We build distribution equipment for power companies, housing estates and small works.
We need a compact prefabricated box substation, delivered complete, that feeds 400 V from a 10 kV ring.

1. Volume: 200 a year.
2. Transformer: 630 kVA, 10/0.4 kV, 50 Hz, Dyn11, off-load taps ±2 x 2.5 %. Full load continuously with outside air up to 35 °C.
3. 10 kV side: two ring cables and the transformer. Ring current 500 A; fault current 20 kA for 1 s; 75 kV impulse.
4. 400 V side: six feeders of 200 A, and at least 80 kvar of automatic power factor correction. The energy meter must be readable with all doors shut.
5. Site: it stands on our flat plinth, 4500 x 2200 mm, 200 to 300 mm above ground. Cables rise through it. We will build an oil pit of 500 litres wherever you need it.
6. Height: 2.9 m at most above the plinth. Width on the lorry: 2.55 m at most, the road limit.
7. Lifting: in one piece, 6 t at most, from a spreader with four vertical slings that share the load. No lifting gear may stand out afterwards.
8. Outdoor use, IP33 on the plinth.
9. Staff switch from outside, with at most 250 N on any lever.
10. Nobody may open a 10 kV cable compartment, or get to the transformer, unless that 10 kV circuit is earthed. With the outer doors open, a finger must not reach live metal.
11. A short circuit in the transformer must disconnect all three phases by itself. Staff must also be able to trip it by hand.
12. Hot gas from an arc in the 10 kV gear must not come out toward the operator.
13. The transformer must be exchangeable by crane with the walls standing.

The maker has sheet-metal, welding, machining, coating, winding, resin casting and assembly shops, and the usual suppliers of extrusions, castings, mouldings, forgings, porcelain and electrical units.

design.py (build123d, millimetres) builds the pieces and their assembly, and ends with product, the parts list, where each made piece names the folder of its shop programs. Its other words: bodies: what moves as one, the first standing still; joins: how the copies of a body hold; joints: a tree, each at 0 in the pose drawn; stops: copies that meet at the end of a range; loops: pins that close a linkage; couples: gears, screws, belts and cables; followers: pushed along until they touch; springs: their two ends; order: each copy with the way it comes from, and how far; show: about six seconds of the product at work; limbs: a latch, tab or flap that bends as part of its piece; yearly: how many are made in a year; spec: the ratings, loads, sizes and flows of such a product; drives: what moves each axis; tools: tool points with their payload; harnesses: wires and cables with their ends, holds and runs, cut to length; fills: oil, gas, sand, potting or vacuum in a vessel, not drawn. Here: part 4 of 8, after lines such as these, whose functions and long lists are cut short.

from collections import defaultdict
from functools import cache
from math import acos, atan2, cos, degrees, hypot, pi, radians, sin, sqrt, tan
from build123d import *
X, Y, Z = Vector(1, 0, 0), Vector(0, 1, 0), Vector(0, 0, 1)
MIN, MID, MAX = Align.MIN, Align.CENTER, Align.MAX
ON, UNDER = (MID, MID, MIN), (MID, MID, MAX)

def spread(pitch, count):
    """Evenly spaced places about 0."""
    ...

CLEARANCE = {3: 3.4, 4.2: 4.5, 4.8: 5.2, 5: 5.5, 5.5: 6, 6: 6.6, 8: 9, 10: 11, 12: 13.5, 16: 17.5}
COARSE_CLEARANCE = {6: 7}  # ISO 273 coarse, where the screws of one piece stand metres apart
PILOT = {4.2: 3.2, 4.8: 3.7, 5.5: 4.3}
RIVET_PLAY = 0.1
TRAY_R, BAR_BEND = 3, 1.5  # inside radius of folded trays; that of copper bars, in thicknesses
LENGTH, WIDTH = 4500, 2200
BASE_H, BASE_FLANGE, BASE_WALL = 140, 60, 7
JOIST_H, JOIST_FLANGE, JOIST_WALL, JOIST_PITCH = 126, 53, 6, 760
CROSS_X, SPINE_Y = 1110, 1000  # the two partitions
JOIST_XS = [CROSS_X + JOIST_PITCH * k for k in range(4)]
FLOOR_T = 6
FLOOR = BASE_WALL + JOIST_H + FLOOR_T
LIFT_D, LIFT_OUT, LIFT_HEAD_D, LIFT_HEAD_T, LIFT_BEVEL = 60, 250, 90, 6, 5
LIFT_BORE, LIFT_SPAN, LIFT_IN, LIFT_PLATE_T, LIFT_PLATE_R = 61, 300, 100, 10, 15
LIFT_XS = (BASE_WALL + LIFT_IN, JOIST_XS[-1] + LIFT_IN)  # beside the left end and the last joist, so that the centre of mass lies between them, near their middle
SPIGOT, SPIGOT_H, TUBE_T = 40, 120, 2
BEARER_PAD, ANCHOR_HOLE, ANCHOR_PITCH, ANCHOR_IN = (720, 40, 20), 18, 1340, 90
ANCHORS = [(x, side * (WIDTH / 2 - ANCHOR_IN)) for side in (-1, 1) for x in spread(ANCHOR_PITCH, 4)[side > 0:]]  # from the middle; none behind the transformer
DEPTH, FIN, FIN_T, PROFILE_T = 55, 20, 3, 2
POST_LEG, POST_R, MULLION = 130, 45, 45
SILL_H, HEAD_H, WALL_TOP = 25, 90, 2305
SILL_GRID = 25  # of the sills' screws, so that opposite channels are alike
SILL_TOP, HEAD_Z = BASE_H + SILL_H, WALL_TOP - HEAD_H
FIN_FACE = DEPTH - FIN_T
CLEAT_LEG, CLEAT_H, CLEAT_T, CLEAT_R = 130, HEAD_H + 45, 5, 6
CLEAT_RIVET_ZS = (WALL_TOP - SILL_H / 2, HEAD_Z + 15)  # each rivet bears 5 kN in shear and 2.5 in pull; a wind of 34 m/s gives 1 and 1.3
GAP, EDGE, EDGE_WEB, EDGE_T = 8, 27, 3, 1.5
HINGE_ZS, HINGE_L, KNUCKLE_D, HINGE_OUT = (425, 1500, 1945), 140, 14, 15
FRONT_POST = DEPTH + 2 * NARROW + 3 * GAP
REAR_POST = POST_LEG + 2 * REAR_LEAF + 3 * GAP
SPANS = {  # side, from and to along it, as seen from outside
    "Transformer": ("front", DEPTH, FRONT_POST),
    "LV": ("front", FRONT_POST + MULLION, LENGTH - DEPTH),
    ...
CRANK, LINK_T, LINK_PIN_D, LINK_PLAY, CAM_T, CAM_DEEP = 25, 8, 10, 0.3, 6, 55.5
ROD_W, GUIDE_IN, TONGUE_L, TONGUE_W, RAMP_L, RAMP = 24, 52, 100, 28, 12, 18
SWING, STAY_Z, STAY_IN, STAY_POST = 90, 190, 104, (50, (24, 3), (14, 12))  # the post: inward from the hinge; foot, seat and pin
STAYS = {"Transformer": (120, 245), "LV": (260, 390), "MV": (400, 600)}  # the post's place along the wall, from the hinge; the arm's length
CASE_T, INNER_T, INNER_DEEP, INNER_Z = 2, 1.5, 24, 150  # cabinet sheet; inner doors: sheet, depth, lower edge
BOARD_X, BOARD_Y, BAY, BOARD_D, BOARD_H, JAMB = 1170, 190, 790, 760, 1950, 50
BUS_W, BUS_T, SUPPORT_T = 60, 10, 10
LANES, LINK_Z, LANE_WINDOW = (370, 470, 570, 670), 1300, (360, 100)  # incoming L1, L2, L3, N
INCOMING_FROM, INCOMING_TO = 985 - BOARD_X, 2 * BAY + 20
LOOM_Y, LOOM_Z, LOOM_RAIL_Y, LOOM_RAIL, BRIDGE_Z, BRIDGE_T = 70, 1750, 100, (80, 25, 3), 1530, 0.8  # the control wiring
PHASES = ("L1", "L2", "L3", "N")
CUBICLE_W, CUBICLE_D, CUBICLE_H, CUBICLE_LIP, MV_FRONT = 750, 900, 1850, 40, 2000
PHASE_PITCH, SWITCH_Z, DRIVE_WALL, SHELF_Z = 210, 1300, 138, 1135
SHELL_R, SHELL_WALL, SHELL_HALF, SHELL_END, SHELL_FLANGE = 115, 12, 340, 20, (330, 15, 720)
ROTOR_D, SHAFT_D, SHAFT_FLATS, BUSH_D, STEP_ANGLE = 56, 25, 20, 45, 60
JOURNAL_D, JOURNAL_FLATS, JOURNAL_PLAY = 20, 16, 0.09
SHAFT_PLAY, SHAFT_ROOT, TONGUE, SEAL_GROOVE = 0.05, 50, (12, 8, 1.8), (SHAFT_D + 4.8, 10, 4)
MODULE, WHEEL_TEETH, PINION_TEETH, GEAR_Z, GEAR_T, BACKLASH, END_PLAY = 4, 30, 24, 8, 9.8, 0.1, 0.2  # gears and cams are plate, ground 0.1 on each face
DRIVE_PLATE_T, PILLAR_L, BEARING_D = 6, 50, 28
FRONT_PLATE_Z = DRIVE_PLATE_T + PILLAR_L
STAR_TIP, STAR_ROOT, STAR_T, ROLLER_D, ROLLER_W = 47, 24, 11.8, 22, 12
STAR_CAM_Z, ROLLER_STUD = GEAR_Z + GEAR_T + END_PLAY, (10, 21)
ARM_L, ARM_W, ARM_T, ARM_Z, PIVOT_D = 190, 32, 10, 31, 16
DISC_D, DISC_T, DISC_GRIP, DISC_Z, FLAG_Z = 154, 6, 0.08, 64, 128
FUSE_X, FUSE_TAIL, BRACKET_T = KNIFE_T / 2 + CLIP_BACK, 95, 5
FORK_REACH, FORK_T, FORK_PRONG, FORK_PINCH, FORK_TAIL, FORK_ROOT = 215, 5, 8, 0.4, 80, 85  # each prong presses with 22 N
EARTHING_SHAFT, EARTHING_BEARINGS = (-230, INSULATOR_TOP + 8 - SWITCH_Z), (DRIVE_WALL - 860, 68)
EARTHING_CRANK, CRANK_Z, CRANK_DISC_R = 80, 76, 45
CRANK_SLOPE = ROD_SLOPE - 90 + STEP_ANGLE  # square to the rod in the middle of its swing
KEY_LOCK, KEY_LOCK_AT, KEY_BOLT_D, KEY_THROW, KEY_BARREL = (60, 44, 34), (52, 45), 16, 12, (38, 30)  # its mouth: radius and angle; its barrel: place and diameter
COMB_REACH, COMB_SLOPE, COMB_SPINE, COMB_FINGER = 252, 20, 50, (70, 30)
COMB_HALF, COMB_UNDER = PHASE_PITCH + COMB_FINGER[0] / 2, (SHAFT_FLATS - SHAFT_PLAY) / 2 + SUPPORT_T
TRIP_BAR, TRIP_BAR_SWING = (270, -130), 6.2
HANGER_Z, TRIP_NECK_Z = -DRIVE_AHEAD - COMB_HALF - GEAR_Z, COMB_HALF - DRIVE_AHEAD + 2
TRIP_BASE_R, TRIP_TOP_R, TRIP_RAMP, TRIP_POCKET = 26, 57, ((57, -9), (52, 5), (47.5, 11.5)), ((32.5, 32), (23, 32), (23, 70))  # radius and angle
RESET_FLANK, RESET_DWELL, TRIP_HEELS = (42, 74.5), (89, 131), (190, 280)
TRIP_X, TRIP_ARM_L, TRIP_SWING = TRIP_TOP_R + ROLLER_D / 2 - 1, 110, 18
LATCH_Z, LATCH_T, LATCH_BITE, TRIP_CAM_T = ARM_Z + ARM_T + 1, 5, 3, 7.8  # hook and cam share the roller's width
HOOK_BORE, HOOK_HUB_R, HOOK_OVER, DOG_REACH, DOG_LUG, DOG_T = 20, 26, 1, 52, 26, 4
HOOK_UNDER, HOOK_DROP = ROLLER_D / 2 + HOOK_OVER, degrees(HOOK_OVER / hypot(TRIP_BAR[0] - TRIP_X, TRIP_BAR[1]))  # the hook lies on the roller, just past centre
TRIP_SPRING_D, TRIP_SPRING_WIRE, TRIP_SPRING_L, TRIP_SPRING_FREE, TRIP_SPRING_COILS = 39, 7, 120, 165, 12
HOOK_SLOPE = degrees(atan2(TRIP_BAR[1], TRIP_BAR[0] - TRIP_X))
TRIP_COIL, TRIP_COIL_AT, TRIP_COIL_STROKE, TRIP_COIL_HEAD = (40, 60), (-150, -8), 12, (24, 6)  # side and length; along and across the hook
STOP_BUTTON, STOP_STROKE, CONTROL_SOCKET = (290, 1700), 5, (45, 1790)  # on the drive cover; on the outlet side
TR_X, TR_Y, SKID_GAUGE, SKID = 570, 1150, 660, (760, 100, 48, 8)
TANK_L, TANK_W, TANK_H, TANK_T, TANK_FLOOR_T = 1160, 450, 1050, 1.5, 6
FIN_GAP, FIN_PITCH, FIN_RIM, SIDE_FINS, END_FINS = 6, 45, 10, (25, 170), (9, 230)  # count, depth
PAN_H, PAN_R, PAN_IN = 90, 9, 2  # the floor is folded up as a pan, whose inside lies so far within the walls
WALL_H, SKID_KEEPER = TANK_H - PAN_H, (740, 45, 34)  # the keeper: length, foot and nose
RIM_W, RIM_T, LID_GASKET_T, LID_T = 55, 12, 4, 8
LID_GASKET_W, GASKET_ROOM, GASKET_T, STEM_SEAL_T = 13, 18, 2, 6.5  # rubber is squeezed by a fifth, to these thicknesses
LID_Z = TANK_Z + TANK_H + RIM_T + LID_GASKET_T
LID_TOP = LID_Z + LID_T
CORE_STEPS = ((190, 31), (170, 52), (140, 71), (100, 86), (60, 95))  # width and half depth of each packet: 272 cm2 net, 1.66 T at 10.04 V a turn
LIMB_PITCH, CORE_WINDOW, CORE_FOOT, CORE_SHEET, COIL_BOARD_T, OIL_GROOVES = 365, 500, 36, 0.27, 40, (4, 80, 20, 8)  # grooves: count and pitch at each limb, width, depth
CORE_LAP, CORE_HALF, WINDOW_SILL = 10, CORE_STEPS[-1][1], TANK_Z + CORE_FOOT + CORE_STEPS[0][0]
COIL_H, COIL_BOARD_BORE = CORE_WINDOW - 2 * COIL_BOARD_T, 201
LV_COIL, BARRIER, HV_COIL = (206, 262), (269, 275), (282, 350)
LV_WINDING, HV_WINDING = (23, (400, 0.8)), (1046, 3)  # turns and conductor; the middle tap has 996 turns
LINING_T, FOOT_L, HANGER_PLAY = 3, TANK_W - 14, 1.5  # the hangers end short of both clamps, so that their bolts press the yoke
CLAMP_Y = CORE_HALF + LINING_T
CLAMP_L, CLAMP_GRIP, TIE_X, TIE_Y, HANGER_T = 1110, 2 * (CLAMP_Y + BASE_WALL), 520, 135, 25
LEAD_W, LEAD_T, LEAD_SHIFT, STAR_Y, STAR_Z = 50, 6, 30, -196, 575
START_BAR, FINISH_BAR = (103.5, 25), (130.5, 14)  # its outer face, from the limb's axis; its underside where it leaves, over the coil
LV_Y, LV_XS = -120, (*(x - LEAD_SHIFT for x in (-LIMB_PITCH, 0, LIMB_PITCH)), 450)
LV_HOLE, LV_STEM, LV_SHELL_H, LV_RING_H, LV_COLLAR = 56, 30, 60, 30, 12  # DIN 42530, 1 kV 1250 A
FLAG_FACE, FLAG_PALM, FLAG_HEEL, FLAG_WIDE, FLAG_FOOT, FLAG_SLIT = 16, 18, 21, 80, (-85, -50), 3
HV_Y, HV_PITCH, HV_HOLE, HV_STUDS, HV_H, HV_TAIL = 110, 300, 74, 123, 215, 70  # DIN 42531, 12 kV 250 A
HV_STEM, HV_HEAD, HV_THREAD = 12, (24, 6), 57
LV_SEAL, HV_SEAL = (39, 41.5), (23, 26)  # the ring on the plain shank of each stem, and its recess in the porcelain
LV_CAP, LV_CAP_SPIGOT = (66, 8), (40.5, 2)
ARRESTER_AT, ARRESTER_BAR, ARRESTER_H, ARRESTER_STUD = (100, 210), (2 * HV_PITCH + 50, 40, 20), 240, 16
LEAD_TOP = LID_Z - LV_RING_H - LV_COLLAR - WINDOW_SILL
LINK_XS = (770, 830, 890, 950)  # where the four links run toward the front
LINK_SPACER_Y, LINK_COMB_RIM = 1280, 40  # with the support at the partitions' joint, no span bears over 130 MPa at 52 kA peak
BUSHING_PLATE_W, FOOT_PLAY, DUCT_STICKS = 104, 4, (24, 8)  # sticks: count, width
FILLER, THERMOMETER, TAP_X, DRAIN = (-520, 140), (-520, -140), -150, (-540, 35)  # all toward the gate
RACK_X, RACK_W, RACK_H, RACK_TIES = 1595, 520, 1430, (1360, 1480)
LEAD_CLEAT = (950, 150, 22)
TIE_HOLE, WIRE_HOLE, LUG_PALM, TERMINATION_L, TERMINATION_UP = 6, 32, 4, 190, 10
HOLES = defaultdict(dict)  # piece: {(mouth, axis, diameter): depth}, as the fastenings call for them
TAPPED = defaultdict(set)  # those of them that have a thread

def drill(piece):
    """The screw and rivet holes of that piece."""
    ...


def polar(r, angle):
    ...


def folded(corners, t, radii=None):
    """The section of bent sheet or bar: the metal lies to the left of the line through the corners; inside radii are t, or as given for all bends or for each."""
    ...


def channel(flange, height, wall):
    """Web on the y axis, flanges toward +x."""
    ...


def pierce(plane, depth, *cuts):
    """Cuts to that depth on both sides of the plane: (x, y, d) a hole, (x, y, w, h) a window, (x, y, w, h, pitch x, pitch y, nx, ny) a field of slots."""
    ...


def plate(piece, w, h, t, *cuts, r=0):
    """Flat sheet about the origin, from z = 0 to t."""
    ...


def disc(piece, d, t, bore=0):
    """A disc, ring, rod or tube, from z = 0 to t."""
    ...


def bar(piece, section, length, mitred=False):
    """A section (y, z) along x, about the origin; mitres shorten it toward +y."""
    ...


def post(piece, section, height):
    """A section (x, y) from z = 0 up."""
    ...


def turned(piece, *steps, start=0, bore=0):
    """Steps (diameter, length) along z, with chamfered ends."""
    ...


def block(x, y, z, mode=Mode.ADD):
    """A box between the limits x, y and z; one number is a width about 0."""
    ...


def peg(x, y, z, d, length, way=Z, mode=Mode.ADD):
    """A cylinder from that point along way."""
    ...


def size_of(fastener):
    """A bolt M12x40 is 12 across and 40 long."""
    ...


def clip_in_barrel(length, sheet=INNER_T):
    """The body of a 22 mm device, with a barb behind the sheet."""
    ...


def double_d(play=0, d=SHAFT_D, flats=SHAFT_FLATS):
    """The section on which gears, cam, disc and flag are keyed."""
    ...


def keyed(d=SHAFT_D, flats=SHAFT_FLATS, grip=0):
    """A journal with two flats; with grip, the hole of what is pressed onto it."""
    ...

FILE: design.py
# ---------------------------------------------------------------- earthing switch under the fuses, key lock

def make_earthing_shaft():
    """Flats for the fork between its journals, and for the crank before them."""
    rear, front = EARTHING_BEARINGS
    start, seat = rear + GEAR_Z, CRANK_Z + 2 * (LINK_T + LINK_PLAY)
    with BuildPart() as part:
        peg(0, 0, rear, JOURNAL_D - JOURNAL_PLAY, seat - rear)
        extrude(Plane.XY.offset(start) * double_d(0, SHAFT_D, SHAFT_FLATS - SHAFT_PLAY), front - GEAR_Z - start)
        extrude(Plane.XY.offset(seat) * keyed(JOURNAL_D, JOURNAL_FLATS), LINK_T)
        drill("Earthing shaft")
    return part.part


def make_earthing_shaft_hanger():
    """It is welded to the cubicle's side."""
    return hanger(CUBICLE_W / 2 - CASE_T + EARTHING_SHAFT[0])


def make_earthing_fork():
    """Three pairs of sprung prongs, toward +x from the shaft; each has a flared mouth, and a throat narrower than its knife."""
    throat, wide, half = BRACKET_T / 2 - FORK_PINCH, BRACKET_T / 2 + 2, BRACKET_T / 2 + FORK_PRONG + 2
    slot = [(FORK_ROOT, wide), (FORK_REACH - 36, wide), (FORK_REACH - 30, throat), (FORK_REACH - 15, throat), (FORK_REACH, half - 5)]
    with BuildPart() as part:
        with BuildSketch():
            with Locations((0, -PHASE_PITCH - half)):
                Rectangle(30, 2 * (PHASE_PITCH + half) + FORK_TAIL - 15, align=(MID, MIN))
            with GridLocations(0, PHASE_PITCH, 1, 3):
                Rectangle(FORK_REACH, 2 * half, align=(MIN, MID))
                Polygon(*((x, -y) for x, y in slot), *slot[::-1], align=None, mode=Mode.SUBTRACT)
        extrude(amount=FORK_T)
        drill("Earthing fork")
    return part.part


def earthing_crank(piece, hub, slope, notch=None):
    with BuildPart() as part:
        with BuildSketch():
            Circle(hub)
            with Locations(spun(slope) * Pos(EARTHING_CRANK / 2, 0)):
                SlotCenterToCenter(EARTHING_CRANK, ROD_W + 4)
            add(keyed(JOURNAL_D, JOURNAL_FLATS, DISC_GRIP), mode=Mode.SUBTRACT)
            if notch:
                with Locations(spun(notch) * Pos(hub, 0)):
                    Rectangle(2 * KEY_THROW, KEY_BOLT_D + 1, mode=Mode.SUBTRACT)
        extrude(amount=LINK_T)
        drill(piece)
    return part.part


def make_upper_earthing_crank():
    """Its notch faces the key lock's bolt only when the blades stand on earth."""
    return earthing_crank("Upper earthing crank", CRANK_DISC_R, CRANK_SLOPE, KEY_LOCK_AT[1] + 2 * STEP_ANGLE)


def make_lower_earthing_crank():
    return earthing_crank("Lower earthing crank", JOURNAL_D, CRANK_SLOPE - 2 * STEP_ANGLE + 90)


def make_earthing_rod():
    length = hypot(*EARTHING_SHAFT)
    with BuildPart() as part:
        with BuildSketch(), Locations((length / 2, 0)):
            SlotCenterToCenter(length, ROD_W + 4)
        extrude(amount=LINK_T)
        pierce(Plane.XY, LINK_T, *((x, 0, LINK_PIN_D + LINK_PLAY) for x in (0, length)))
    return part.part


def make_key_lock():
    """From the mouth of its bolt, which points along -x; z = 0 lies on the front plate. The key is trapped until the bolt is out."""
    (length, w, h), (x, d), z = KEY_LOCK, KEY_BARREL, CRANK_Z + LINK_T / 2 - FRONT_PLATE_Z - DRIVE_PLATE_T
    face = DRIVE_WALL - FRONT_PLATE_Z
    with BuildPart() as part:
        block((0, length), w, (0, h))
        peg(x, 0, 0, d, face)
        block((x - 12, x + 12), 4, (face, face + 22))
        peg(0, 0, z, KEY_BOLT_D + 0.1, 20, X, Mode.SUBTRACT)
        peg(20, 0, z, KEY_BOLT_D + 4.1, KEY_THROW + 10, X, Mode.SUBTRACT)
        drill("Key lock")
    return part.part


def make_key_lock_bolt():
    return turned("Key lock bolt", (KEY_BOLT_D + 4, 10), (KEY_BOLT_D, KEY_THROW + 19 + KEY_LOCK_AT[0] - CRANK_DISC_R), start=-KEY_THROW - 30)


# ---------------------------------------------------------------- fuse trip

def make_striker_comb():
    """An insulating finger for each fuse, toward -x from the trip bar."""
    root, tip = (w / 2 for w in COMB_FINGER)
    with BuildPart() as part:
        with BuildSketch() as outline:
            Rectangle(COMB_SPINE, 2 * COMB_HALF)
            with GridLocations(0, PHASE_PITCH, 1, 3):
                Polygon((-COMB_SPINE / 2, -root), (-COMB_SPINE / 2, root), (-COMB_REACH, tip), (-COMB_REACH, -tip), align=None)
            fillet(outline.vertices(), 6)
        extrude(amount=SUPPORT_T)
        drill("Striker comb")
    return part.part


def make_trip_bar():
    """Round in the back plate, with flats for the comb behind it and a journal for the hook in front."""
    tail = HANGER_Z - 2
    with BuildPart() as part:
        extrude(Plane.XY.offset(tail) * double_d(-SHAFT_PLAY), TRIP_NECK_Z - tail)
        peg(0, 0, TRIP_NECK_Z, SHAFT_D - SHAFT_PLAY, LATCH_Z - TRIP_NECK_Z)
        peg(0, 0, LATCH_Z, HOOK_BORE - SHAFT_PLAY, FRONT_PLATE_Z - END_PLAY - LATCH_Z)
        drill("Trip bar")
    return part.part


def hanger(reach):
    """About its bearing, with its foot toward +y."""
    with BuildPart() as part:
        with BuildSketch():
            Circle(BEARING_D)
            Rectangle(2 * BEARING_D, reach, align=(MID, MIN))
        extrude(amount=DRIVE_PLATE_T)
        Hole(BEARING_D / 2)
    return part.part


def make_trip_bar_hanger():
    """It is welded under the deck."""
    return hanger(-TRIP_BAR[1] - SHELL_FLANGE[1] - CASE_T)


def make_trip_hook():
    """About the trip bar. The pull on its face keeps it down on the roller; the ramp lets the roller in again."""
    (x, y), r = (TRIP_BAR[0] - TRIP_X, TRIP_BAR[1]), HOOK_UNDER
    face = -hypot(x, y) - ROLLER_D / 2
    with BuildPart() as part:
        with BuildSketch() as outline:
            Polygon((0, -r), (0, 2 * r), (face, r + 24), (face - 34, r + 24), (face - 34, r), (face - 6, -LATCH_BITE), (face, -LATCH_BITE),
                    (face, r - 5), (face + 10, r + 1.5), (face + 40, r + 1.5), (-DOG_REACH - 8, -r), rotation=HOOK_SLOPE, align=None)
            fillet(outline.vertices().filter_by(lambda v: v.X < -r and v.Y > v.X * y / x), 5)
            Circle(HOOK_HUB_R)
            Circle(HOOK_BORE / 2, mode=Mode.SUBTRACT)
        extrude(amount=LATCH_T)
    return part.part


def make_trip_dog():
    """Welded on the trip bar's end, it keeps the hook on its journal; its lug lies under the hook, which the trip coil can so lift alone."""
    with BuildPart() as part:
        Cylinder(HOOK_HUB_R + 2, DOG_T, align=ON)
        extrude(Plane.XZ.offset(HOOK_UNDER) * folded([(0, DOG_T), (-DOG_REACH, DOG_T), (-DOG_REACH, DOG_T - DOG_LUG)], DOG_T), HOOK_HUB_R - HOOK_UNDER, dir=-Y)
        Hole((HOOK_BORE + END_PLAY) / 2)
    return part.part


def make_trip_arm():
    """A bell crank about its pivot: the roller hangs below, the tongue of the other leg centres the spring."""
    with BuildPart() as part:
        with BuildSketch() as outline:
            with Locations((-ARM_W / 2, ARM_W / 2)):
                RectangleRounded(TRIP_ARM_L + ARM_W + 14, ARM_W, 8, align=(MIN, MAX))
            SlotCenterPoint((0, -TRIP_ARM_L / 2 - 4), (0, -TRIP_ARM_L), ARM_W)
            fillet(outline.vertices().sort_by_distance((ARM_W / 2, -ARM_W / 2))[0], 40)
            with Locations((TRIP_ARM_L, ARM_W / 2)):
                Trapezoid(22, 12, 75, align=(MID, MIN))
        extrude(amount=ARM_T)
        pierce(Plane.XY, ARM_T, (0, 0, PIVOT_D), (0, -TRIP_ARM_L, ROLLER_STUD[0]))
    return part.part


def make_trip_cam():
    """The ramp opens the switch, everywhere stronger than the star cam; the wall after it bars closing, and the other lobe resets the arm."""
    ramp, pocket = ([polar(*point) for point in points] for points in (TRIP_RAMP, TRIP_POCKET))
    with BuildPart() as part:
        with BuildSketch() as outline:
            with BuildLine():
                dwell = CenterArc((0, 0), TRIP_TOP_R, RESET_DWELL[0], RESET_DWELL[1] - RESET_DWELL[0])
                heel = CenterArc((0, 0), TRIP_BASE_R, TRIP_HEELS[0], TRIP_HEELS[1] - TRIP_HEELS[0])
                ThreePointArc(*ramp)
                Polyline(ramp[-1], *pocket)
                ThreePointArc(pocket[-1], polar(*RESET_FLANK), dwell @ 0)
                Line(dwell @ 1, heel @ 0)
                Line(heel @ 1, ramp[0])
            make_face()
            for corner in (ramp[0], ramp[-1], *pocket, dwell @ 0, dwell @ 1):
                fillet(outline.vertices().sort_by_distance(corner)[0], 3)
            add(double_d(), mode=Mode.SUBTRACT)
        extrude(amount=TRIP_CAM_T)
    return part.part

def make_trip_cam_spacer():
    return disc("Trip cam spacer", 32, FRONT_PLATE_Z - GEAR_Z - GEAR_T - TRIP_CAM_T - END_PLAY, SHAFT_D + 1)


def make_trip_spring():
    return disc("Trip spring", TRIP_SPRING_D, TRIP_SPRING_L, TRIP_SPRING_D - 2 * TRIP_SPRING_WIRE)


def plunger_room(stroke):
    """For a stem of 10 whose collar runs between two shoulders."""
    peg(0, 0, 4, 10.1, 10, -Z, Mode.SUBTRACT)
    peg(0, 0, -6, 16.1, stroke + 10, -Z, Mode.SUBTRACT)


def plunger(piece, stroke, out, head):
    """Its head begins so far out of the case."""
    return turned(piece, (16, 10), (10, stroke + 6 + out), head, start=-stroke - 16)


def make_trip_coil():
    """A push solenoid; its plunger leaves the face at z = 0."""
    side, length = TRIP_COIL
    with BuildPart() as part:
        Box(side, side, length, align=UNDER)
        fillet(part.edges().filter_by(Axis.Z), 3)
        plunger_room(TRIP_COIL_STROKE)
        drill("Trip coil")
    return part.part


def make_trip_coil_plunger():
    return plunger("Trip coil plunger", TRIP_COIL_STROKE, 1, TRIP_COIL_HEAD)


def make_stop_button():
    with BuildPart() as part:
        clip_in_barrel(45, CASE_T)
        plunger_room(STOP_STROKE)
    return part.part


def make_stop_button_head():
    with BuildPart() as part:
        add(plunger("Stop button head", STOP_STROKE, 5, (24, 6)))
        peg(0, 0, 10, 40, 10)
        fillet(part.edges().sort_by(Axis.Z)[-1], 6)
    return part.part


def make_control_socket():
    with BuildPart() as part:
        clip_in_barrel(20, CASE_T)
        peg(0, 0, 4, 12, 8)
    return part.part


# ---------------------------------------------------------------- transformer tank

def make_skid():
    length, w, h, t = SKID
    return bar("Skid", Pos(w / 2, 0) * Rot(0, 0, 90) * channel(h, w, t), length)


def make_skid_keeper():
    """Welded to the floor. The rear skid slides under its nose, so that only the front skid has bolts."""
    (length, foot, nose), high = SKID_KEEPER, SKID[2] + 0.5
    with BuildPart() as part:
        add(bar("Skid keeper", folded([(-nose, high), (0, high), (0, 0), (foot, 0)], FLOOR_T, PAN_R), length))
        block(TANK_W + 40, (-nose, foot), (high / 2, 2 * high), Mode.SUBTRACT)
    return part.part


def make_tank_floor():
    half = TANK_W / 2 - PAN_IN + TANK_FLOOR_T
    return bar("Tank floor", folded([(-half, TANK_FLOOR_T + PAN_H), (-half, 0), (half, 0), (half, TANK_FLOOR_T + PAN_H)], TANK_FLOOR_T, PAN_R), TANK_L - 2 * PAN_IN)


def make_pan_end():
    return plate("Pan end", TANK_W + 2 * (TANK_FLOOR_T - PAN_IN), TANK_FLOOR_T + PAN_H, TANK_FLOOR_T)


def finned_wall(piece, length, count, depth):
    """From x = 0, with hollow fins toward +y. They run to within 10 of pan and rim, and carry the wall as ribs (60 MPa under the oil's head).
    The tank is sealed with its oil at 55 C, so they breathe both ways: out by 10 litres at full load, in by 20 in frost."""
    with BuildPart() as part:
        Box(length, TANK_T, WALL_H, align=MIN)
        with Locations((length / 2, 0, WALL_H / 2)), GridLocations(FIN_PITCH, 0, count, 1):
            Box(FIN_GAP + 2 * TANK_T, depth + TANK_T, WALL_H - 2 * FIN_RIM, align=(MID, MIN, MID))
            Box(FIN_GAP, depth, WALL_H - 2 * FIN_RIM - 2 * TANK_T, align=(MID, MIN, MID), mode=Mode.SUBTRACT)
        drill(piece)
    return part.part


def make_tank_side():
    return finned_wall("Tank side", TANK_L + 2 * TANK_T, *SIDE_FINS)


def make_tank_end():
    return finned_wall("Tank end", TANK_W, *END_FINS)


def make_tank_rim():
    return plate("Tank rim", TANK_L + 2 * RIM_W, TANK_W + 2 * RIM_W, RIM_T, (0, 0, TANK_L, TANK_W), r=10)


def make_lid_gasket():
    inside = TANK_L + 4, TANK_W + 4
    return plate("Lid gasket", *(side + 2 * LID_GASKET_W for side in inside), LID_GASKET_T + 1, (0, 0, *inside), r=10)


def make_gasket_stop():
    """The lid seats on it, outside the gasket."""
    return plate("Gasket stop", TANK_L + 2 * RIM_W, TANK_W + 2 * RIM_W, LID_GASKET_T, (0, 0, TANK_L + 2 * GASKET_ROOM, TANK_W + 2 * GASKET_ROOM), r=10)


def bushing_plate_outline():
    with BuildSketch() as outline, Locations(((LV_XS[0] + LV_XS[-1]) / 2, LV_Y)):
        SlotCenterToCenter(LV_XS[-1] - LV_XS[0], BUSHING_PLATE_W)
    return outline.sketch


def make_tank_lid():
    holes = [*((x, HV_Y, HV_HOLE) for x in spread(HV_PITCH, 3)), (*FILLER, 40), (*THERMOMETER, 20), (TAP_X, 0, 24.5)]
    with BuildPart() as part:
        add(plate("Tank lid", TANK_L + 2 * RIM_W, TANK_W + 2 * RIM_W, LID_T, *holes, r=10))
        extrude(bushing_plate_outline(), LID_T, mode=Mode.SUBTRACT)
    return part.part


def make_bushing_plate():
    """Non-magnetic, and welded into the lid, so that no steel closes round one phase."""
    with BuildPart() as part:
        extrude(bushing_plate_outline(), LID_T)
        pierce(Plane.XY, LID_T, *((x, LV_Y, LV_HOLE) for x in LV_XS))
    return part.part


def make_lid_lug():
    return plate("Lid lug", 80, 80, 12, (0, 5, 36), r=6)


def make_drain_socket():
    return turned("Drain socket", (40, 25), bore=24)


def make_drain_valve():
    with BuildPart() as part:
        add(turned("Drain valve", (24, 16), (38, 45), (28, 20), start=-16))
        peg(0, 0, 24, 14, 32, Y)
    return part.part


def make_filler_neck():
    with BuildPart() as part:
        add(turned("Filler neck", (60, 120), bore=46))
        peg(0, 0, 120, 48, 25, -Z, Mode.SUBTRACT)
    return part.part


def make_oil_gauge():
    return turned("Oil gauge", (48, 18), (66, 90), (40, 15), (72, 25), start=-18)


def make_oil_thermometer():
    with BuildPart() as part:
        add(turned("Oil thermometer", (10, 100), (20, 12), (32, GASKET_T), (30, 12), (12, 40), start=-112))  # with its bonded seal
        peg(-15, 0, 88, 80, 30, X)
    return part.part


def make_tap_switch():
    """Hangs under the lid by its threaded gland; z = 0 is the lid's underside."""
    with BuildPart() as part:
        block((-TAP_X - 330, 330 - TAP_X), 50, (-100, -45))
        peg(0, 0, -45, 50, 45 - GASKET_T)
        peg(0, 0, -GASKET_T, 44, GASKET_T)  # its gasket
        peg(0, 0, 0, 24, LID_T + 16)
        peg(0, 0, -20, 12, 60, mode=Mode.SUBTRACT)
    return part.part


def make_gland_nut():
    return turned("Gland nut", (44, 12), bore=24)


def make_tap_knob():
    with BuildPart() as part:
        peg(0, 0, -19.9, 11.9, LID_T + 37)
        peg(0, 0, LID_T + 16.1, 50, 14)
        block(64, 12, (LID_T + 24, LID_T + 46))
    return part.part


# ---------------------------------------------------------------- active part

def stepped(outline):
    """Packets of strips on both sides of y = 0; outline gives the corners (x, z) of a strip from its width and from how far its mitres are set on."""
    with BuildPart() as part:
        inner = 0
        for k, (width, half) in enumerate(CORE_STEPS):
            with BuildSketch(Plane.XZ.offset(inner), Plane.XZ.offset(-half)):
                Polygon(*dict.fromkeys(outline(width, CORE_LAP * (k % 2))), align=None)
            extrude(amount=half - inner)
            inner = half
    return part.part


def limb(foot):
    """foot gives the corners of its lower end; z = 0 is the sill of the window."""
    return stepped(lambda w, lap: [*foot(w, lap), *((x, CORE_WINDOW - z) for x, z in foot(w, lap)[::-1])])


def make_outer_limb():
    """Mitred at both ends; the window lies toward -x."""
    return limb(lambda w, lap: [(-w / 2, -lap), (w / 2 - lap, -w), (w / 2, -w)])


def make_middle_limb():
    return limb(lambda w, lap: [(-w / 2, -lap), (0, -w / 2 - lap), (w / 2, -lap)])


def make_yoke():
    """With a V notch for the middle limb."""
    def half(w, lap):
        return [(0, w / 2 + lap), (w / 2 + lap, 0), (LIMB_PITCH - w / 2 - lap, 0), (LIMB_PITCH + w / 2 - lap, w)]

    return stepped(lambda w, lap: [*half(w, lap), *((-x, z) for x, z in half(w, lap)[::-1])])


def make_core_foot():
    """A cradle, welded to one lower clamp and bolted to the other, on which the core stands (140 MPa at 3 g); z = 0 is its top.
    It keeps the active part, which hangs from the lid, in the middle of the tank, and stays off the floor, so that the lid always seats."""
    seat = CORE_STEPS[0][0] + LINING_T - BASE_H
    with BuildPart() as part:
        with BuildSketch(Plane.YZ) as outline:
            Rectangle(FOOT_L, CORE_STEPS[0][0] + CORE_FOOT - FOOT_PLAY - BASE_H, align=(MID, MAX))
            Trapezoid(2 * CLAMP_Y, seat, 55, rotation=180, align=(MID, MIN), mode=Mode.SUBTRACT)
            fillet(outline.vertices().filter_by(lambda v: v.Y < -1), 12)
        extrude(amount=HANGER_T / 2, both=True)
        drill("Core foot")
    return part.part


def make_core_pad():
    """Insulates the lower yoke from both feet."""
    return plate("Core pad", 2 * LIMB_PITCH + 80, 2 * CORE_STEPS[0][1] + 30, LINING_T)


def make_yoke_lining():
    """Between clamp and core, stepped to bear on the two outer packets: 0.24 MPa with 10 kN in each bolt."""
    (wide, inner), (narrow, _) = CORE_STEPS[-2:]
    with BuildSketch() as section:
        Polygon((CORE_HALF, 0), (CLAMP_Y, 0), (CLAMP_Y, wide), (inner, wide), (inner, narrow), (CORE_HALF, narrow), align=None)
    return bar("Yoke lining", section.sketch, 2 * LIMB_PITCH + wide)


def make_yoke_clamp():
    """The wedges inside the LV coils and the core's one earth strap are left undrawn"""
    return bar("Yoke clamp", channel(BASE_FLANGE, BASE_H, BASE_WALL), CLAMP_L)


def make_lid_hanger():
    """Stands between the upper clamps, which are bolted to its edges."""
    drop = LID_Z - WINDOW_SILL - CORE_WINDOW - BASE_H / 2
    with BuildPart() as part:
        with BuildSketch(Plane.YZ):
            Rectangle(2 * (CLAMP_Y - HANGER_PLAY), drop + 25, align=(MID, MAX))
            with Locations((0, -drop / 2)):
                RectangleRounded(2 * CORE_HALF - 50, drop - 50, 20, mode=Mode.SUBTRACT)
        extrude(amount=HANGER_T / 2, both=True)
        drill("Lid hanger")
    return part.part


def make_coil_board():
    """Presses the three coils together, and is notched for the LV leads; oil passes to their ducts by grooves in the face at z = 0."""
    count, pitch, wide, deep = OIL_GROOVES
    with BuildPart() as part:
        with BuildSketch():
            SlotCenterToCenter(2 * LIMB_PITCH, HV_COIL[1])
            with GridLocations(LIMB_PITCH, 0, 3, 1):
                Circle(COIL_BOARD_BORE / 2, mode=Mode.SUBTRACT)
                Rectangle(LEAD_W + 2 * LEAD_SHIFT + 10, HV_COIL[1], align=(MID, MAX), mode=Mode.SUBTRACT)
        extrude(amount=COIL_BOARD_T)
        with GridLocations(LIMB_PITCH, 0, 3, 1), GridLocations(pitch, 0, count, 1):
            Box(wide, HV_COIL[1], deep, align=ON, mode=Mode.SUBTRACT)
    return part.part


def make_lv_coil():
    """The foil begins on the start lead, in the bore, and ends on the finish lead, outside; its 23 turns and their paper take the 21 between them."""
    with BuildPart() as part:
        add(disc("LV coil", LV_COIL[1], COIL_H, LV_COIL[0]))
        for y in ((0, -START_BAR[0]), (LEAD_T - FINISH_BAR[0], -LV_COIL[1])):
            block(LEAD_W, y, (0, COIL_H), Mode.SUBTRACT)
    return part.part


def make_coil_barrier():
    """Wound from pressboard, with sticks on both faces that brace the coils and keep their oil ducts open."""
    count, w = DUCT_STICKS
    with BuildPart() as part:
        with BuildSketch():
            Circle(BARRIER[1] / 2)
            Circle(BARRIER[0] / 2, mode=Mode.SUBTRACT)
            with PolarLocations((LV_COIL[1] + HV_COIL[0]) / 4, count):
                Rectangle((HV_COIL[0] - LV_COIL[1]) / 2 - 2 * LINK_PLAY, w)
        extrude(amount=COIL_H)
    return part.part


def make_hv_coil():
    return disc("HV coil", HV_COIL[1], COIL_H, HV_COIL[0])


def coil_lead(piece, width, face, over, *corners):
    """Passes in under the yoke clamp and down the whole width of the foil, whose end is welded along it. Its paper wrapping is left undrawn"""
    z, end = COIL_BOARD_T + COIL_H + over, COIL_BOARD_T + (COIL_H - LV_WINDING[1][0]) / 2
    return bar(piece, folded([*corners, (corners[-1][0], z), (-face, z), (-face, end)], LEAD_T, BAR_BEND * LEAD_T), width)


def make_start_lead():
    """On its way up it steps aside to its bushing."""
    edge = [(0, 0), (0, STAR_Z + 50), (-LEAD_SHIFT, STAR_Z + 150), (-LEAD_SHIFT, LEAD_TOP)]
    with BuildPart() as part:
        add(coil_lead("Start lead", LEAD_W + 2 * LEAD_SHIFT, *START_BAR, (LV_Y + 25, LEAD_TOP), (STAR_Y + 20, LEAD_TOP)))
        with BuildSketch(Plane.XZ):
            Polygon(*((x + LEAD_W / 2, z) for x, z in edge), *((x - LEAD_W / 2, z) for x, z in edge[::-1]), align=None)
        extrude(amount=TANK_W / 2, mode=Mode.INTERSECT)
    return part.part


def make_finish_lead():
    return coil_lead("Finish lead", LEAD_W, *FINISH_BAR, (STAR_Y, STAR_Z + LEAD_W / 2))


def make_star_bar():
    """Joins the three finish leads, and rises to the neutral's bushing."""
    y, low = STAR_Y - LEAD_T, STAR_Z - LEAD_W / 2
    with BuildPart() as part:
        extrude(Plane.YZ.offset(LV_XS[3]) * folded([(LV_Y + 25, LEAD_TOP), (y, LEAD_TOP), (y, low)], LEAD_T, BAR_BEND * LEAD_T), LEAD_W / 2, both=True)
        block((-LIMB_PITCH - LEAD_W / 2, LV_XS[3]), (y, STAR_Y), (low, low + LEAD_W))
        drill("Star bar")
    return part.part


# ---------------------------------------------------------------- bushings and links; z = 0 is the top of the lid

def make_lv_bushing():
    with BuildPart() as part:
        with BuildSketch(Plane.XZ) as profile:
            bore, spigot = LV_STEM / 2 + 1, LV_HOLE / 2 - 1
            Polygon((bore, -22), (spigot, -22), (spigot, GASKET_T), (45, GASKET_T), (45, 20), (34, 28), (45, 38), (45, 48), (34, LV_SHELL_H), (bore, LV_SHELL_H), align=None)
            fillet(profile.vertices().filter_by(lambda v: v.X > 30 and 10 < v.Y < 50), 4)
        revolve(axis=Axis.Z)
        peg(0, 0, LV_SHELL_H, LV_SEAL[1], STEM_SEAL_T + LV_CAP_SPIGOT[1], -Z, Mode.SUBTRACT)
    return part.part


def make_lv_bushing_gasket():
    return disc("LV bushing gasket", 88, GASKET_T + 0.5, LV_HOLE - 2)


def make_lv_stem_seal():
    return disc("LV stem seal", LV_SEAL[0], STEM_SEAL_T + 1.5, LV_STEM)


def make_lv_cap():
    """Spreads the nut's pull over the porcelain (5 MPa at 10 kN) and stands still while the nut turns; its spigot centres the stem and presses the seal."""
    return turned("LV cap", LV_CAP_SPIGOT, LV_CAP, start=-LV_CAP_SPIGOT[1], bore=LV_STEM + END_PLAY)


def make_lv_bushing_ring():
    return turned("LV bushing ring", (84, LV_RING_H), bore=LV_HOLE)


def make_lv_stem():
    start = -LID_T - LV_RING_H - LV_COLLAR
    return turned("LV stem", (70, LV_COLLAR), (LV_STEM, LINK_Z - LID_TOP - 55 + LID_T + LV_RING_H), start=start)


def make_lv_flag():
    """Its slit foot screws onto the stem and is pinched there; z = 0 is the middle of its palm, which is drilled to DIN 43673."""
    back = FLAG_FACE + FLAG_PALM
    with BuildPart() as part:
        block((-FLAG_HEEL, back), FLAG_WIDE, FLAG_FOOT)
        block((FLAG_FACE, back), FLAG_WIDE, (FLAG_FOOT[1], BUS_W / 2))
        Hole(LV_STEM / 2)
        block(FLAG_SLIT, (0, FLAG_WIDE), FLAG_FOOT, Mode.SUBTRACT)
        drill("LV flag")
    return part.part


def make_hv_bushing():
    with BuildPart() as part:
        with BuildSketch(Plane.XZ) as profile:
            tail = HV_HOLE / 2 - 2
            sheds = [point for z in (85, 150) for point in ((36, z + 4), (70, z - 6), (70, z + 4), (36, z + 28))]
            Polygon((7.5, -HV_TAIL), (tail - 6, -HV_TAIL), (tail, -25), (tail, GASKET_T), (53, GASKET_T), (53, 22), (36, 22), *sheds, (36, HV_H), (7.5, HV_H), align=None)
            fillet(profile.vertices().filter_by(lambda v: v.X > 30 and v.Y > 30), 3.5)
        revolve(axis=Axis.Z)
        peg(0, 0, HV_H, HV_SEAL[1], STEM_SEAL_T, -Z, Mode.SUBTRACT)
    return part.part


def make_hv_bushing_gasket():
    return disc("HV bushing gasket", 104, GASKET_T + 0.5, HV_HOLE - 4)


def make_hv_stem_seal():
    return disc("HV stem seal", HV_SEAL[0], STEM_SEAL_T + 1.5, HV_STEM)


def make_weld_stud():
    return turned("Weld stud", (10, 2), (14, 4), (10, 41), start=-2)


def make_bushing_clamp():
    """Half a ring over the porcelain's flange."""
    with BuildPart() as part:
        add(disc("Bushing clamp", 150, 6, 78))
        block(150, (-75, 1), (0, 6), Mode.SUBTRACT)
    return part.part


def make_hv_stem():
    with BuildPart() as part:
        peg(0, 0, -HV_TAIL, *HV_HEAD, -Z)
        peg(0, 0, -HV_TAIL, HV_STEM, HV_TAIL + HV_H + 55)
    return part.part


def make_hv_cap():
    return turned("HV cap", (60, 10), (30, 12), bore=12)


def make_arrester_bar():
    """Welded on the lid, so that no thread pierces the tank; it earths the arresters."""
    return plate("Arrester bar", *ARRESTER_BAR)


def make_surge_arrester():
    """Metal-oxide discs in a silicone housing, on an M12 stud, with a line clamp on top."""
    with BuildPart() as part:
        with BuildSketch(Plane.XZ):
            sheds = [(r, ARRESTER_H / 2 + z + dz) for z in spread(36, 5) for r, dz in ((23, -4), (46, -7), (46, -4), (23, 5))]
            Polygon((0, 0), (23, 0), *sheds, (23, ARRESTER_H - 20), (12, ARRESTER_H - 20), (12, ARRESTER_H), (0, ARRESTER_H), align=None)
        revolve(axis=Axis.Z)
        peg(0, 0, 0, 12, ARRESTER_STUD, -Z)
    return part.part


def make_transformer_link(phase):
    """On edge, in the plan of the room: from its flag toward the front, and on to its incoming bar. The flag is screwed up or down its stem to meet it."""
    flag, lane = TR_Y + LV_XS[phase] + FLAG_FACE - BUS_T, BOARD_Y + LANES[phase] - 1.5 * BUS_T
    corners = [(TR_X - LV_Y - 40, flag), (LINK_XS[phase], flag), (LINK_XS[phase], lane), (BOARD_X + INCOMING_FROM + 80, lane)]
    return post(f"Transformer link {PHASES[phase]}", folded([(x - TR_X, y - TR_Y) for x, y in corners], BUS_T, BAR_BEND * BUS_T), BUS_W)


def link_comb(piece, xs, end):
    """Slots, open toward +y, for the links at xs."""
    with BuildPart() as part:
        with BuildSketch():
            with Locations((xs[0] - LINK_COMB_RIM, BUS_W / 2 + 10)):
                RectangleRounded(end - xs[0] + LINK_COMB_RIM, BUS_W + 70, 5, align=(MIN, MAX))
            with Locations(*((x + BUS_T / 2, BUS_W / 2) for x in xs)):
                SlotCenterToCenter(2 * BUS_W - 2, BUS_T + 0.4, rotation=90, mode=Mode.SUBTRACT)
        extrude(amount=SUPPORT_T)
        drill(piece)
    return part.part


def make_link_support():
    return link_comb("Link support", LINK_XS[1:], CROSS_X - 6)


def make_link_spacer():
    return link_comb("Link spacer", LINK_XS[2:], LINK_XS[3] + BUS_T + LINK_COMB_RIM)


# ---------------------------------------------------------------- what holds the wiring

def make_cable_rack():
    half = RACK_W / 2
    with BuildPart() as part:
        add(post("Cable rack", folded([(60, half), (0, half), (0, -half), (60, -half)], CASE_T), RACK_H))
        pierce(Plane.YZ, CASE_T, (0, 600, RACK_W - 120, 460, 0, 540, 1, 2))
    return part.part


def termination(angle):
    """A shear-bolt lug for an M12 stud, under a stress-control sleeve with sheds."""
    with BuildPart() as part:
        block((-13, 30), 26, (0, LUG_PALM))
        block((18, 30), 18, (0, TERMINATION_UP + 9))
        Hole(6.5)
        with Locations(Pos(24, 0, TERMINATION_UP) * Rot(0, 90 - angle, 0)):
            Cylinder(8, 40, align=ON)
            with Locations((0, 0, 30)):
                Cylinder(15, TERMINATION_L - 54, align=ON)
            with Locations((0, 0, 75), (0, 0, 115)):
                Cone(32, 16, 8, align=ON)
    return part.part


def make_straight_termination():
    return termination(0)


def make_angled_termination():
    return termination(45)


def make_wiring_grommet():
    return turned("Wiring grommet", (WIRE_HOLE + 2, 2), (WIRE_HOLE, CASE_T), (WIRE_HOLE + 6, 3), start=-CASE_T - 2, bore=WIRE_HOLE - 6)


def make_loom_bridge():
    """Its end is a 6.3 tab for the door's earth wire."""
    with BuildPart() as part:
        add(bar("Loom bridge", folded([(-35, 0), (-17, 0), (-12, 5), (12, 5), (17, 0), (85, 0), (95, 10), (112, 10)], BRIDGE_T), 16))
        for side in (-1, 1):
            block((side * 3.15, side * 8), (102, 112), (0, 12), Mode.SUBTRACT)
    return part.part


def make_loom_rail():
    """Lies on edge in the slots of the uprights; its foot is welded to the first of them."""
    foot, h, t = LOOM_RAIL
    return post("Loom rail", folded([(-t, foot), (-t, 0), (3 * BAY - 10, 0)], t), h)


def make_ct_lead_rail():
    """Carries the leads of the current transformers above the bars."""
    foot, h, t = LOOM_RAIL
    return post("CT lead rail", folded([(0, foot), (0, 0), (BAY - 270, 0)], t), h)


def make_lead_cleat():
    return plate("Lead cleat", *LEAD_CLEAT)


# ---------------------------------------------------------------- putting it together

PLACES, BODIES = defaultdict(list), defaultdict(list, frame=[])
JOINS, JOINTS, STOPS, LOOPS, COUPLES, FOLLOWERS, LIMBS, SPRINGS, DRIVES, FILLS, HARNESSES = ([] for _ in range(11))


def at(x=0, y=0, z=0, along=X, up=Z):
    """A place whose own x and z axes lie as given."""
    return Plane((x, y, z), x_dir=along, z_dir=up).location


def facing(x=0, y=0, z=0):
    """Upright, looking out of a wall: x to the right, y up, z toward the viewer."""
    return at(x, y, z, X, -Y)


def spun(angle, x=0, y=0, z=0):
    return Pos(x, y, z) * Rot(0, 0, angle)


def numbers(vector, digits=4):
    return tuple(round(v, digits) + 0.0 for v in vector)


def place_of(copy):
    piece, _, number = copy.rpartition("-")
    return PLACES[piece][int(number) - 1]


class Bench:
    """A sub-assembly, built step by step in a frame of its own."""

    def __init__(self, name, frame=Location(), body="frame", steps=None):
        self.name, self.frame, self.body, self.steps = name, frame, body, [] if steps is None else steps

    def on(self, place=Location(), body=None):
        """The same sub-assembly, measured from another place."""
        return Bench(self.name, self.frame * place, body or self.body, self.steps)

    def aside(self, name, place=Location(), body=None):
        return Bench(name, self.frame * place, body or self.body)

    def point(self, *point):
        return numbers((self.frame * Pos(*point)).position)

    def way(self, way):
        return numbers((self.frame * Pos(way)).position - self.frame.position, 6)

    def step(self, copies, way):
        """way: the move that takes it off, or a list of moves."""
        if isinstance(way, list):
            self.steps.append({"put": copies, "path": [self.way(move) for move in way]})
        else:
            self.steps.append({"put": copies, "from": self.way(way.normalized()), "travel": round(way.length, 1)})

    def put(self, piece, place=Location(), way=None, **joins):
        """Fits a copy; without a way it comes with the copy before."""
        PLACES[piece].append(self.frame * place)
        copy = f"{piece}-{len(PLACES[piece])}"
        BODIES[self.body].append(copy)
        if way is None:
            self.steps[-1]["put"].append(copy)
        else:
            self.step([copy], way)
        for how, others in joins.items():
            JOINS.extend([copy, other, how] for other in ([others] if isinstance(others, str) else others))
        return copy

    def take(self, group, way, **words):
        self.steps.append({"group": group.name, "steps": group.steps})
        self.step(["@" + group.name], way)
        self.steps[-1].update(words)

    def hole(self, copy, point, way, d, depth, tap=False):
        piece, own = copy.rpartition("-")[0], Bench(copy, place_of(copy).inverse() * self.frame)
        hole = numbers(own.point(*point), 2), own.way(way), d
        HOLES[piece][hole] = depth
        if tap:
            TAPPED[piece].add(hole)

    def fasten(self, fastener, points, way, through, into=(), nut=None, out=(), clear=14, holes=CLEARANCE):
        """Screws, bolts or rivets with their heads on the points, on the side way; nut: the grip from head to nut; out: further moves that bring them clear."""
        d, length = size_of(fastener)
        heads = [Plane(p, z_dir=way).location for p in points]
        for point in points:
            for copy in through:
                self.hole(copy, point, way, d + RIVET_PLAY if fastener.startswith("Rivet") else holes[d], nut or length)
            for copy in into:
                self.hole(copy, point, way, PILOT.get(d, d), length + d / 2, tap=d not in PILOT)
        copies = [self.put(fastener, head, None if k else [way * (length + clear), *out]) for k, head in enumerate(heads)]
        if nut:
            for k, head in enumerate(heads):
                self.put(f"Nut M{d:g}", head * at(0, 0, -nut, X, -Z), None if k else [way * (nut - length - 3), *(-move for move in out)])
        return copies

    def surround(self, pieces, w, h, **joins):
        """Four mitred members round w x h: bottom, right, top, left."""
        return [self.on(spun(90 * k)).put(piece, at(0, -(h, w)[k % 2] / 2), -100 * Y, **joins) for k, piece in enumerate(pieces)]


def weld_round(members):
    JOINS.extend([a, b, "weld"] for a, b in zip(members, members[1:] + members[:1]))


def joint(bench, kind, on, point, axis, **words):
    """The joint on which the bench's body moves; it takes that body's name."""
    JOINTS.append({"name": bench.body, "type": kind, "on": on, "moves": bench.body, "at": bench.point(*point), "axis": bench.way(axis), **words})


def stop(name, value, *between):
    STOPS.append({"joint": name, "at": value, "between": between})


SIDES = {"front": spun(0), "right": spun(90, LENGTH), "rear": spun(180, LENGTH, WIDTH), "left": spun(-90, 0, WIDTH)}  # x along the wall, y inward
BAYS = [*((name, *span) for name, span in SPANS.items()), ("End", "right", POST_LEG, WIDTH - DEPTH)]
CORNERS = [("front", "left", True), ("right", "front", False), ("rear", "right", False), ("left", "rear", True)]  # side after, side before, long leg on the side before
MULLIONS = [("front", FRONT_POST + MULLION / 2), ("rear", REAR_POST + MULLION / 2)]
FLOORS = {"Transformer": "Transformer floor-1", "LV": "LV floor-1", "MV": "MV floor-1"}


def fit_base(shop):
    middle = shop.on(at(LENGTH / 2, WIDTH / 2))
    front = shop.put("Base side", at(LENGTH / 2), 200 * Z)
    joists = [shop.put("Joist", spun(90 if x == JOIST_XS[-1] else -90, x, WIDTH / 2, BASE_WALL), 100 * Y, weld=front) for x in JOIST_XS]
    rear = shop.on(SIDES["rear"]).put("Base rear side", at(LENGTH / 2), -100 * Y, weld=joists)
    bearers = [shop.put("Bearer", at((CROSS_X + BASE_WALL) / 2, TR_Y + y - 30, BASE_WALL), 200 * Z, weld=joists[0]) for y in spread(SKID_GAUGE, 2)]
    shop.put("Bearer pad", at(TR_X, TR_Y - SKID_GAUGE / 2, BASE_WALL + JOIST_H - JOIST_WALL - BEARER_PAD[2]), 100 * Y, weld=bearers[0])
    ends = [middle.on(spun(turn)).put("Base end", at(0, -LENGTH / 2), -100 * Y, weld=[front, rear, *more]) for turn, more in ((-90, bearers), (90, []))]
    for side, channel_, toward, xs in (("front", front, -X, LIFT_XS), ("rear", rear, X, [LENGTH - x for x in LIFT_XS])):
        for x, member in zip(xs, (ends[0], joists[-1])):
            fit_lifting_rod(shop.on(SIDES[side] * at(x, BASE_WALL, BASE_H / 2, toward, Y)), channel_, member)
    under, x = FLOOR - FLOOR_T, (CROSS_X + 25 + LENGTH - BASE_FLANGE) / 2
    shop.put("Transformer floor", at((BASE_FLANGE + CROSS_X + 25) / 2, WIDTH / 2, under), 100 * Z, weld=[joists[0], ends[0], front, rear, *bearers])
    shop.put("Skid keeper", at(TR_X, TR_Y + (SKID_GAUGE + SKID[1]) / 2 + PAN_R, FLOOR), 100 * Z, weld=FLOORS["Transformer"])
    shop.put("LV floor", at(x, (BASE_FLANGE + SPINE_Y) / 2, under), 100 * Z, weld=[front, *joists])
    shop.put("MV floor", at(x, (SPINE_Y + WIDTH - BASE_FLANGE) / 2, under), 100 * Z, weld=[rear, *joists])
    for x, y in ANCHORS:  # the plinth's M16 anchors are set through the floor, and their nuts tightened from the rooms
        middle.hole(FLOORS["Transformer" if LENGTH / 2 + x < CROSS_X else "LV" if y < 0 else "MV"], (x, y, FLOOR), Z, ANCHOR_HOLE, FLOOR_T)
    channels = dict(front=front, rear=rear, left=ends[0], right=ends[1])
    for side, x in post_feet():
        shop.on(SIDES[side]).put("Post spigot", at(x, FIN_FACE - SPIGOT / 2, BASE_H), 100 * Z, weld=channels[side])
    for room, floor in FLOORS.items():
        side, start, end = SPANS[room]
        for x in (start + GAP / 2 + STAYS[room][0], end - GAP / 2 - STAYS[room][0]):
            shop.on(SIDES[side]).put("Stay post", at(x, STAY_IN - HINGE_OUT, FLOOR), 100 * Z, weld=floor)
    return channels


def side_length(side):
    return LENGTH if side in ("front", "rear") else WIDTH


def post_feet():
    """Side and place along it of each spigot: in the long leg of the corner posts, then in the mullions."""
    along = POST_LEG - FIN_T - 0.5 - SPIGOT / 2
    return [(before, side_length(before) - along) if long else (after, along) for after, before, long in CORNERS] + MULLIONS


def fit_lifting_rod(bench, channel_, member):
    """z runs inward from the back of the channel's web, x toward the cross member."""
    bracket = bench.put("Lifting bracket", at(), [100 * Z, -100 * X], weld=[member, channel_])
    bench.hole(channel_, (0, 0, 0), Z, LIFT_HEAD_D + 2, BASE_WALL)
    moving = bench.on(body=f"lifting rod {len(PLACES['Lifting rod']) + 1}")
    headed = moving.aside(moving.body)
    rod = headed.put("Lifting rod", at(), 100 * Y)
    head = headed.put("Rod end plate", at(0, 0, -LIFT_HEAD_T), -50 * Z, weld=rod)
    headed.hole(head, (0, 0, 0), Z, CLEARANCE[12], LIFT_HEAD_T)
    headed.hole(rod, (0, 0, 0), -Z, 12, 24, tap=True)  # the rigger draws the rod out by an M12 eye bolt
    moving.take(headed, -600 * Z)
    tail = moving.put("Rod end plate", at(0, 0, LIFT_SPAN + LIFT_OUT), 50 * Z, weld=rod)
    joint(moving, "slide", "frame", (0, 0, LIFT_SPAN / 2), -Z, range=[0, LIFT_OUT])
    stop(moving.body, 0, head, bracket)
    stop(moving.body, LIFT_OUT, tail, bracket)


def fit_posts(shop):
    posts = [shop.on(SIDES[after]).put("Corner post" if long else "Handed corner post", at(0, 0, BASE_H), 200 * Z) for after, _, long in CORNERS]
    posts += [shop.on(SIDES[side]).put("Mullion", at(x, 0, BASE_H), 200 * Z) for side, x in MULLIONS]
    for k, (side, x) in enumerate(post_feet()):
        shop.on(SIDES[side]).fasten("Tapping screw 5.5x13", [(x, DEPTH, BASE_H + SPIGOT_H - 20)], Y, [posts[k]], [f"Post spigot-{k + 1}"])
    return posts


def fit_sills(shop, channels):
    sills = defaultdict(list)
    for name, side, start, end in BAYS:
        wall = shop.on(SIDES[side] * at((start + end) / 2))
        sill = wall.put(f"{name} sill", at(0, 0, BASE_H), -100 * Y)
        count = 2 + (end - start) // 2200
        feet = [(x, 30, BASE_H + PROFILE_T) for x in spread((end - start - 400) // (count - 1), count)]
        feet = [(x - (x + (start + end) / 2) % SILL_GRID, y, z) for x, y, z in feet]
        for x, y, _ in feet:
            wall.hole(sill, (x, y, SILL_TOP), Z, 14, SILL_H - 2 * PROFILE_T)
        wall.fasten("Screw M6x12", feet, Z, [sill], [channels[side]], holes=COARSE_CLEARANCE)
        sills[side].append(sill)
    return sills


def fit_head_rails(shop, posts, linings):
    """They come down between the posts and over the walls; cleats lie behind their joints."""
    heads, cleats, back = defaultdict(list), [], DEPTH + CLEAT_T
    for name, side, start, end in BAYS:
        head = shop.on(SIDES[side]).put(f"{name} head rail", at((start + end) / 2, 0, WALL_TOP, -X, -Z), 150 * Z, glue=[] if name in FLOORS else linings[side])
        heads[side].append(head)

    def rivet(wall, member, x, y, way):
        """The mullions, which bear most of the roof, and the long rails over the doors take two."""
        wall.fasten("Rivet 6x8", [(x, y, z) for z in CLEAT_RIVET_ZS[:1 + member.startswith(("Mullion", "LV", "MV"))]], way, [cleats[-1], member])

    for (after, before, long), corner in zip(CORNERS, posts):
        wall = shop.on(SIDES[after])
        cleats.append(wall.put("Corner cleat", at(DEPTH, DEPTH, HEAD_Z), 150 * Z))
        rivet(wall, heads[after][0], POST_LEG + 40, back, Y)
        rivet(wall, heads[before][-1], back, POST_LEG + 40, X)
        rivet(wall, corner, *((back, POST_LEG - 20, X) if long else (POST_LEG - 20, back, Y)))
    for (side, x), mullion in zip(MULLIONS, posts[4:]):
        wall = shop.on(SIDES[side])
        cleats.append(wall.put("Flat cleat", facing(x, back, HEAD_Z + CLEAT_H / 2), 150 * Z))
        for dx, member in zip((-MULLION, 15, MULLION), (heads[side][0], mullion, heads[side][1])):  # the middle ones lie beside the partition
            rivet(wall, member, x + dx, back, Y)
    return heads, cleats
